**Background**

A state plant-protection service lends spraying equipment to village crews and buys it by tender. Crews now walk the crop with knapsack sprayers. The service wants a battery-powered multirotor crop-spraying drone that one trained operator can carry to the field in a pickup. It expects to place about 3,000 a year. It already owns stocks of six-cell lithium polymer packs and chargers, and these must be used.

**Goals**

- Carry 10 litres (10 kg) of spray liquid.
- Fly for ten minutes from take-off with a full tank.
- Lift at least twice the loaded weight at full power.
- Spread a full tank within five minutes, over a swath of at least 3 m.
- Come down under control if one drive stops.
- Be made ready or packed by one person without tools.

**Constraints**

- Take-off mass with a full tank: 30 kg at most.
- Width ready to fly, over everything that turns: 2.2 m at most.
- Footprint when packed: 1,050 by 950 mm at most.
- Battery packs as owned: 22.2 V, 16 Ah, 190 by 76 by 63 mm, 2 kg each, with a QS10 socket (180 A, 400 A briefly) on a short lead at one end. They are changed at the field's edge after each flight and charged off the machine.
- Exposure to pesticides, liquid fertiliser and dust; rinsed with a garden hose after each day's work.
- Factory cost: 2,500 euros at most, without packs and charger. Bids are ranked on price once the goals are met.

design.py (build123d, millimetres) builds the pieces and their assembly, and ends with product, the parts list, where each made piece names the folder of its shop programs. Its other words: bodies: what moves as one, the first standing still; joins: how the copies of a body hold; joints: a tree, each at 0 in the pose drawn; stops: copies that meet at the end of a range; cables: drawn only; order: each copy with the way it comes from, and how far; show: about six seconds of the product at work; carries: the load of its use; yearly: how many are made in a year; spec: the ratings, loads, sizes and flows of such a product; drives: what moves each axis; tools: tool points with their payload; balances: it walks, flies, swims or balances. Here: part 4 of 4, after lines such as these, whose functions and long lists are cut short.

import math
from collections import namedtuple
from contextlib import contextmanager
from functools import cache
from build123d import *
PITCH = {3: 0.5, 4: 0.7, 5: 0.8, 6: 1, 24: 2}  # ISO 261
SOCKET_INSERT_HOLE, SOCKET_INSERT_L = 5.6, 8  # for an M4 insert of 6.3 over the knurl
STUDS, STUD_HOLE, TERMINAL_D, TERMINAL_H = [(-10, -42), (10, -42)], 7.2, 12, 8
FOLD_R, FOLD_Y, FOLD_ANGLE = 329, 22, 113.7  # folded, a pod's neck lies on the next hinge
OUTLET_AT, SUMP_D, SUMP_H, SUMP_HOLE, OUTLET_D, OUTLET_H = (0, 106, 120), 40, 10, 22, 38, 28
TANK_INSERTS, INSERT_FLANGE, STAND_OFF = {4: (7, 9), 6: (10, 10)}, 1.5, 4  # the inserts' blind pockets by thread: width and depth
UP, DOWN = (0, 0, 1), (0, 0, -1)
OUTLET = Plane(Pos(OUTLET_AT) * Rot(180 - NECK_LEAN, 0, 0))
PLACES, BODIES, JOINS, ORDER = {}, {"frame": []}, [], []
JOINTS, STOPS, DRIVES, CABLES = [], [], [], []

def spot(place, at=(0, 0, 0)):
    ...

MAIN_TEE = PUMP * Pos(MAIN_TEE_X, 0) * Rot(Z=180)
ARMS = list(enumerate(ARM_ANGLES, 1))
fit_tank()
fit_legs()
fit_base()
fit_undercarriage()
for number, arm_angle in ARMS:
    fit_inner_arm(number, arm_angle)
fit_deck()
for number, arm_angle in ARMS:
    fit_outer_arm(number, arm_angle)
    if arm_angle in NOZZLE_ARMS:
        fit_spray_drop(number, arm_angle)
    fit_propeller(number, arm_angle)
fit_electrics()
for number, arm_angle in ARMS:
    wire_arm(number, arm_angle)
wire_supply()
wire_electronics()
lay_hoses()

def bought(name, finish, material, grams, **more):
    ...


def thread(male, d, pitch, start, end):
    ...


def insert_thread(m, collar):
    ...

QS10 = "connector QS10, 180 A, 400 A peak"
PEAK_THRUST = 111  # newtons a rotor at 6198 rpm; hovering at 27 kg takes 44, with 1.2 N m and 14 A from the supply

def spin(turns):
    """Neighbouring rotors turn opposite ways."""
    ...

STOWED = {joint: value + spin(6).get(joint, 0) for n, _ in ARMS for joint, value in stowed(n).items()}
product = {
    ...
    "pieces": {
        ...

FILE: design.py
        "Power terminal": bought("solder-in copper screw terminal M6, 12 x 8, 180 A, 400 A peak", "tin", "copper", 7, threads=[thread(False, 6, PITCH[6], (0, 0, TERMINAL_H), (0, 0, 0.5))]),
        "Pack plug": bought(f"plug {QS10}", "black plastic", "PA6", 38),
        "Series link": bought("silicone lead 6 AWG, 200 C", "red rubber", "copper", 20),
        "Cable lug": bought("tube lug 16 mm2 M6, its barrel in glue-lined shrink sleeve", "tin", "copper", 7),
        "Grommet": bought("slit sealing grommet 14 x 2.5, for one 8.5 mm lead", "black rubber", "rubber EPDM", 0.9),
        "Pump grommet": bought("slit sealing grommet 14 x 2.5, for four 2 mm leads", "black rubber", "rubber EPDM", 1.1),
        "Camera grommet": bought("slit sealing grommet 11 x 2.5, for three leads of 2 to 2.5 mm", "black rubber", "rubber EPDM", 0.7),
        "Left grommet": bought("slit sealing grommet 11 x 2.5, for leads of 2.5 and 1.5 mm", "black rubber", "rubber EPDM", 0.8),
        "Right grommet": bought("slit sealing grommet 11 x 2.5, for one 2.5 mm lead", "black rubber", "rubber EPDM", 0.8),
        "Motor grommet": bought("sealing grommet 9.5 x 2.5, for three 3.4 mm leads", "black rubber", "rubber EPDM", 0.3),
        "Thumb screw": bought("DIN464 knurled screw M4x12", "stainless steel", "stainless steel 304", 8, threads=[thread(True, 4, PITCH[4], (0, 0, 0), (0, 0, -12))]),
        "Tank insert M4": bought("knurled heat-set insert M4, 7.8 x 8, for a 7 hole, 1.5 mm collar", "stainless steel", "stainless steel 316", 2.6, threads=[insert_thread(4, INSERT_FLANGE)]),
        "Tank insert M6": bought("knurled heat-set insert M6, 11 x 9, for a 10 hole, 1.5 mm collar", "stainless steel", "stainless steel 316", 5, threads=[insert_thread(6, INSERT_FLANGE)]),
        "Tank stand-off": bought("knurled heat-set insert M4, 7.8 x 8, for a 7 hole, 4 mm collar", "stainless steel", "stainless steel 316", 4.2, threads=[insert_thread(4, STAND_OFF)]),
        "Bearing inner ring": {"bought": "BEARING 698", "finish": "stainless steel"},
        "Bearing outer ring": {"bought": "BEARING 698", "finish": "stainless steel"},
        "Shaft clip": {"bought": "DIN6799 6", "finish": "stainless steel"},
        "Wave washer": bought("wave spring washer 8.2 x 11.4, 1.2 high when free, 20 N at 0.6", "stainless steel", "stainless spring steel 301", 0.1),
        "Cap screw M3x12": {"bought": "ISO4762 M3x12", "finish": "stainless steel"},
        "Cap screw M3x14": {"bought": "ISO4762 M3x14", "finish": "stainless steel"},
        "Cap screw M3x16": {"bought": "ISO4762 M3x16", "finish": "stainless steel"},
        "Cap screw M3x35": {"bought": "ISO4762 M3x35", "finish": "stainless steel"},
        "Cap screw M4x12": {"bought": "ISO4762 M4x12", "finish": "stainless steel"},
        "Cap screw M4x14": {"bought": "ISO4762 M4x14", "finish": "stainless steel"},
        "Cap screw M4x50": {"bought": "ISO4762 M4x50", "finish": "stainless steel"},
        "Cap screw M5x45": {"bought": "ISO4762 M5x45", "finish": "stainless steel"},
        "Cap screw M6x16": {"bought": "ISO4762 M6x16", "finish": "stainless steel"},
        "Button screw M3x8": {"bought": "ISO7380 M3x8", "finish": "stainless steel"},
        "Button screw M3x10": {"bought": "ISO7380 M3x10", "finish": "stainless steel"},
        "Button screw M4x16": {"bought": "ISO7380 M4x16", "finish": "stainless steel"},
        "Button screw M6x8": {"bought": "ISO7380 M6x8", "finish": "stainless steel"},
        "Tapping screw": {"bought": "TAPPING 2.9x9.5", "finish": "stainless steel"},
        "Locknut M3": {"bought": "ISO10511 M3", "finish": "stainless steel"},
        "Locknut M4": {"bought": "ISO10511 M4", "finish": "stainless steel"},
        "Locknut M5": {"bought": "ISO7040 M5", "finish": "stainless steel"},
        "Washer M6": {"bought": "ISO7089 M6", "finish": "stainless steel"},
        "Insert M3": {"bought": "INSERT M3x6"},
        "Insert M4": bought("knurled heat-set insert M4, 6.3 x 8, for a 5.6 hole", "brass", "brass", 1.1, threads=[thread(False, 4, PITCH[4], (0, 0, 0), (0, 0, -SOCKET_INSERT_L))]),
    },
    "bodies": BODIES,
    "joins": JOINS,
    "joints": sorted(JOINTS, key=lambda joint: joint["on"] != "frame"),
    "stops": STOPS,
    "drives": DRIVES,
    "tools": [{"on": "Tank-1", "at": [0, 20, 205], "payload_kg": 10}],
    "balances": True,
    # Rail 44.4 V: two 6S 16 Ah 25C (400 A) packs in series; 84 A in loaded hover, 150 A in a climb, 360 A at full thrust on all six rotors.
    #   It runs through the two pack plugs and the main plug (QS10, 180 A, 400 A peak), which cuts every drive when it is pulled, and 6 AWG
    #   silicone leads to the board, whose copper is laid out for the full 360 A. Half a minute of that warms the leads by 110 K; they bear 200 C.
    #   No fuse lies in this path, since its opening would drop the machine; only the two light branches are fused.
    #   The packs have no protection board: the flight controller lands on low voltage, and they are charged off the machine on a balancer.
    # Rail 5 V, 3 A: from the power module, which hangs on the board's left XT30 socket behind a 5 A fuse.
    # Rotors 1 to 6: a field-oriented driver in each pod, 25 A continuous and 80 A peak; two 12 AWG leads from an XT60 socket and one
    #   three-core pulse lead from the flight controller run in the arm's duct; three phase leads rise to the stator. No brakes, no encoders.
    # Pump, 1.4 A: its own driver; two leads from the right XT30 socket, behind a 5 A fuse, and a pulse lead from the flight controller, on one sealed plug.
    # Flow sensor, two satellite receivers, status lamp, radio receiver: one multi-core lead each from the flight controller, with 5 V and return.
    # Camera: two leads from the power module and a video lead to the radio receiver. Aerial: one coaxial lead. The pilot's stop command comes by radio and cuts the pulses.
    "cables": CABLES,
    "order": ORDER,
    "carries": [{"on": ["Tank-1"], "newtons": 100}],
    "show": [
        {"light": True, "seconds": 0.3},
        {"move": spin(1), "seconds": 0.7, "steady": True},
        {"move": {**spin(6), "pump": 1800}, "seconds": 2.2, "steady": True},
        {"move": STOWED, "seconds": 1},
        {"move": {f"fold {n}": FOLD_ANGLE for n, _ in ARMS}, "seconds": 1.4},
        {"move": {f"fold {n}": 0 for n, _ in ARMS}, "seconds": 1},
        {"move": {**dict.fromkeys(STOWED, 0), **spin(6)}, "seconds": 0.6},
    ],
    "spec": {
        "grams": 17000,
        "volts": 44.4,
        "watts": 3700,
        "run_hours": 0.17,
        "loads": [{"on": f"Propeller hub-{n}", "newtons": PEAK_THRUST, "way": list(UP)} for n in (1, 2)] + [{"in": "Pressure hose-1", "bar": 3.5}],
        "flows": [{"of": "water", "in": list(OUTLET.offset(OUTLET_H / 2).origin), "out": spot(MAIN_TEE), "bore": 5}],
    },
}
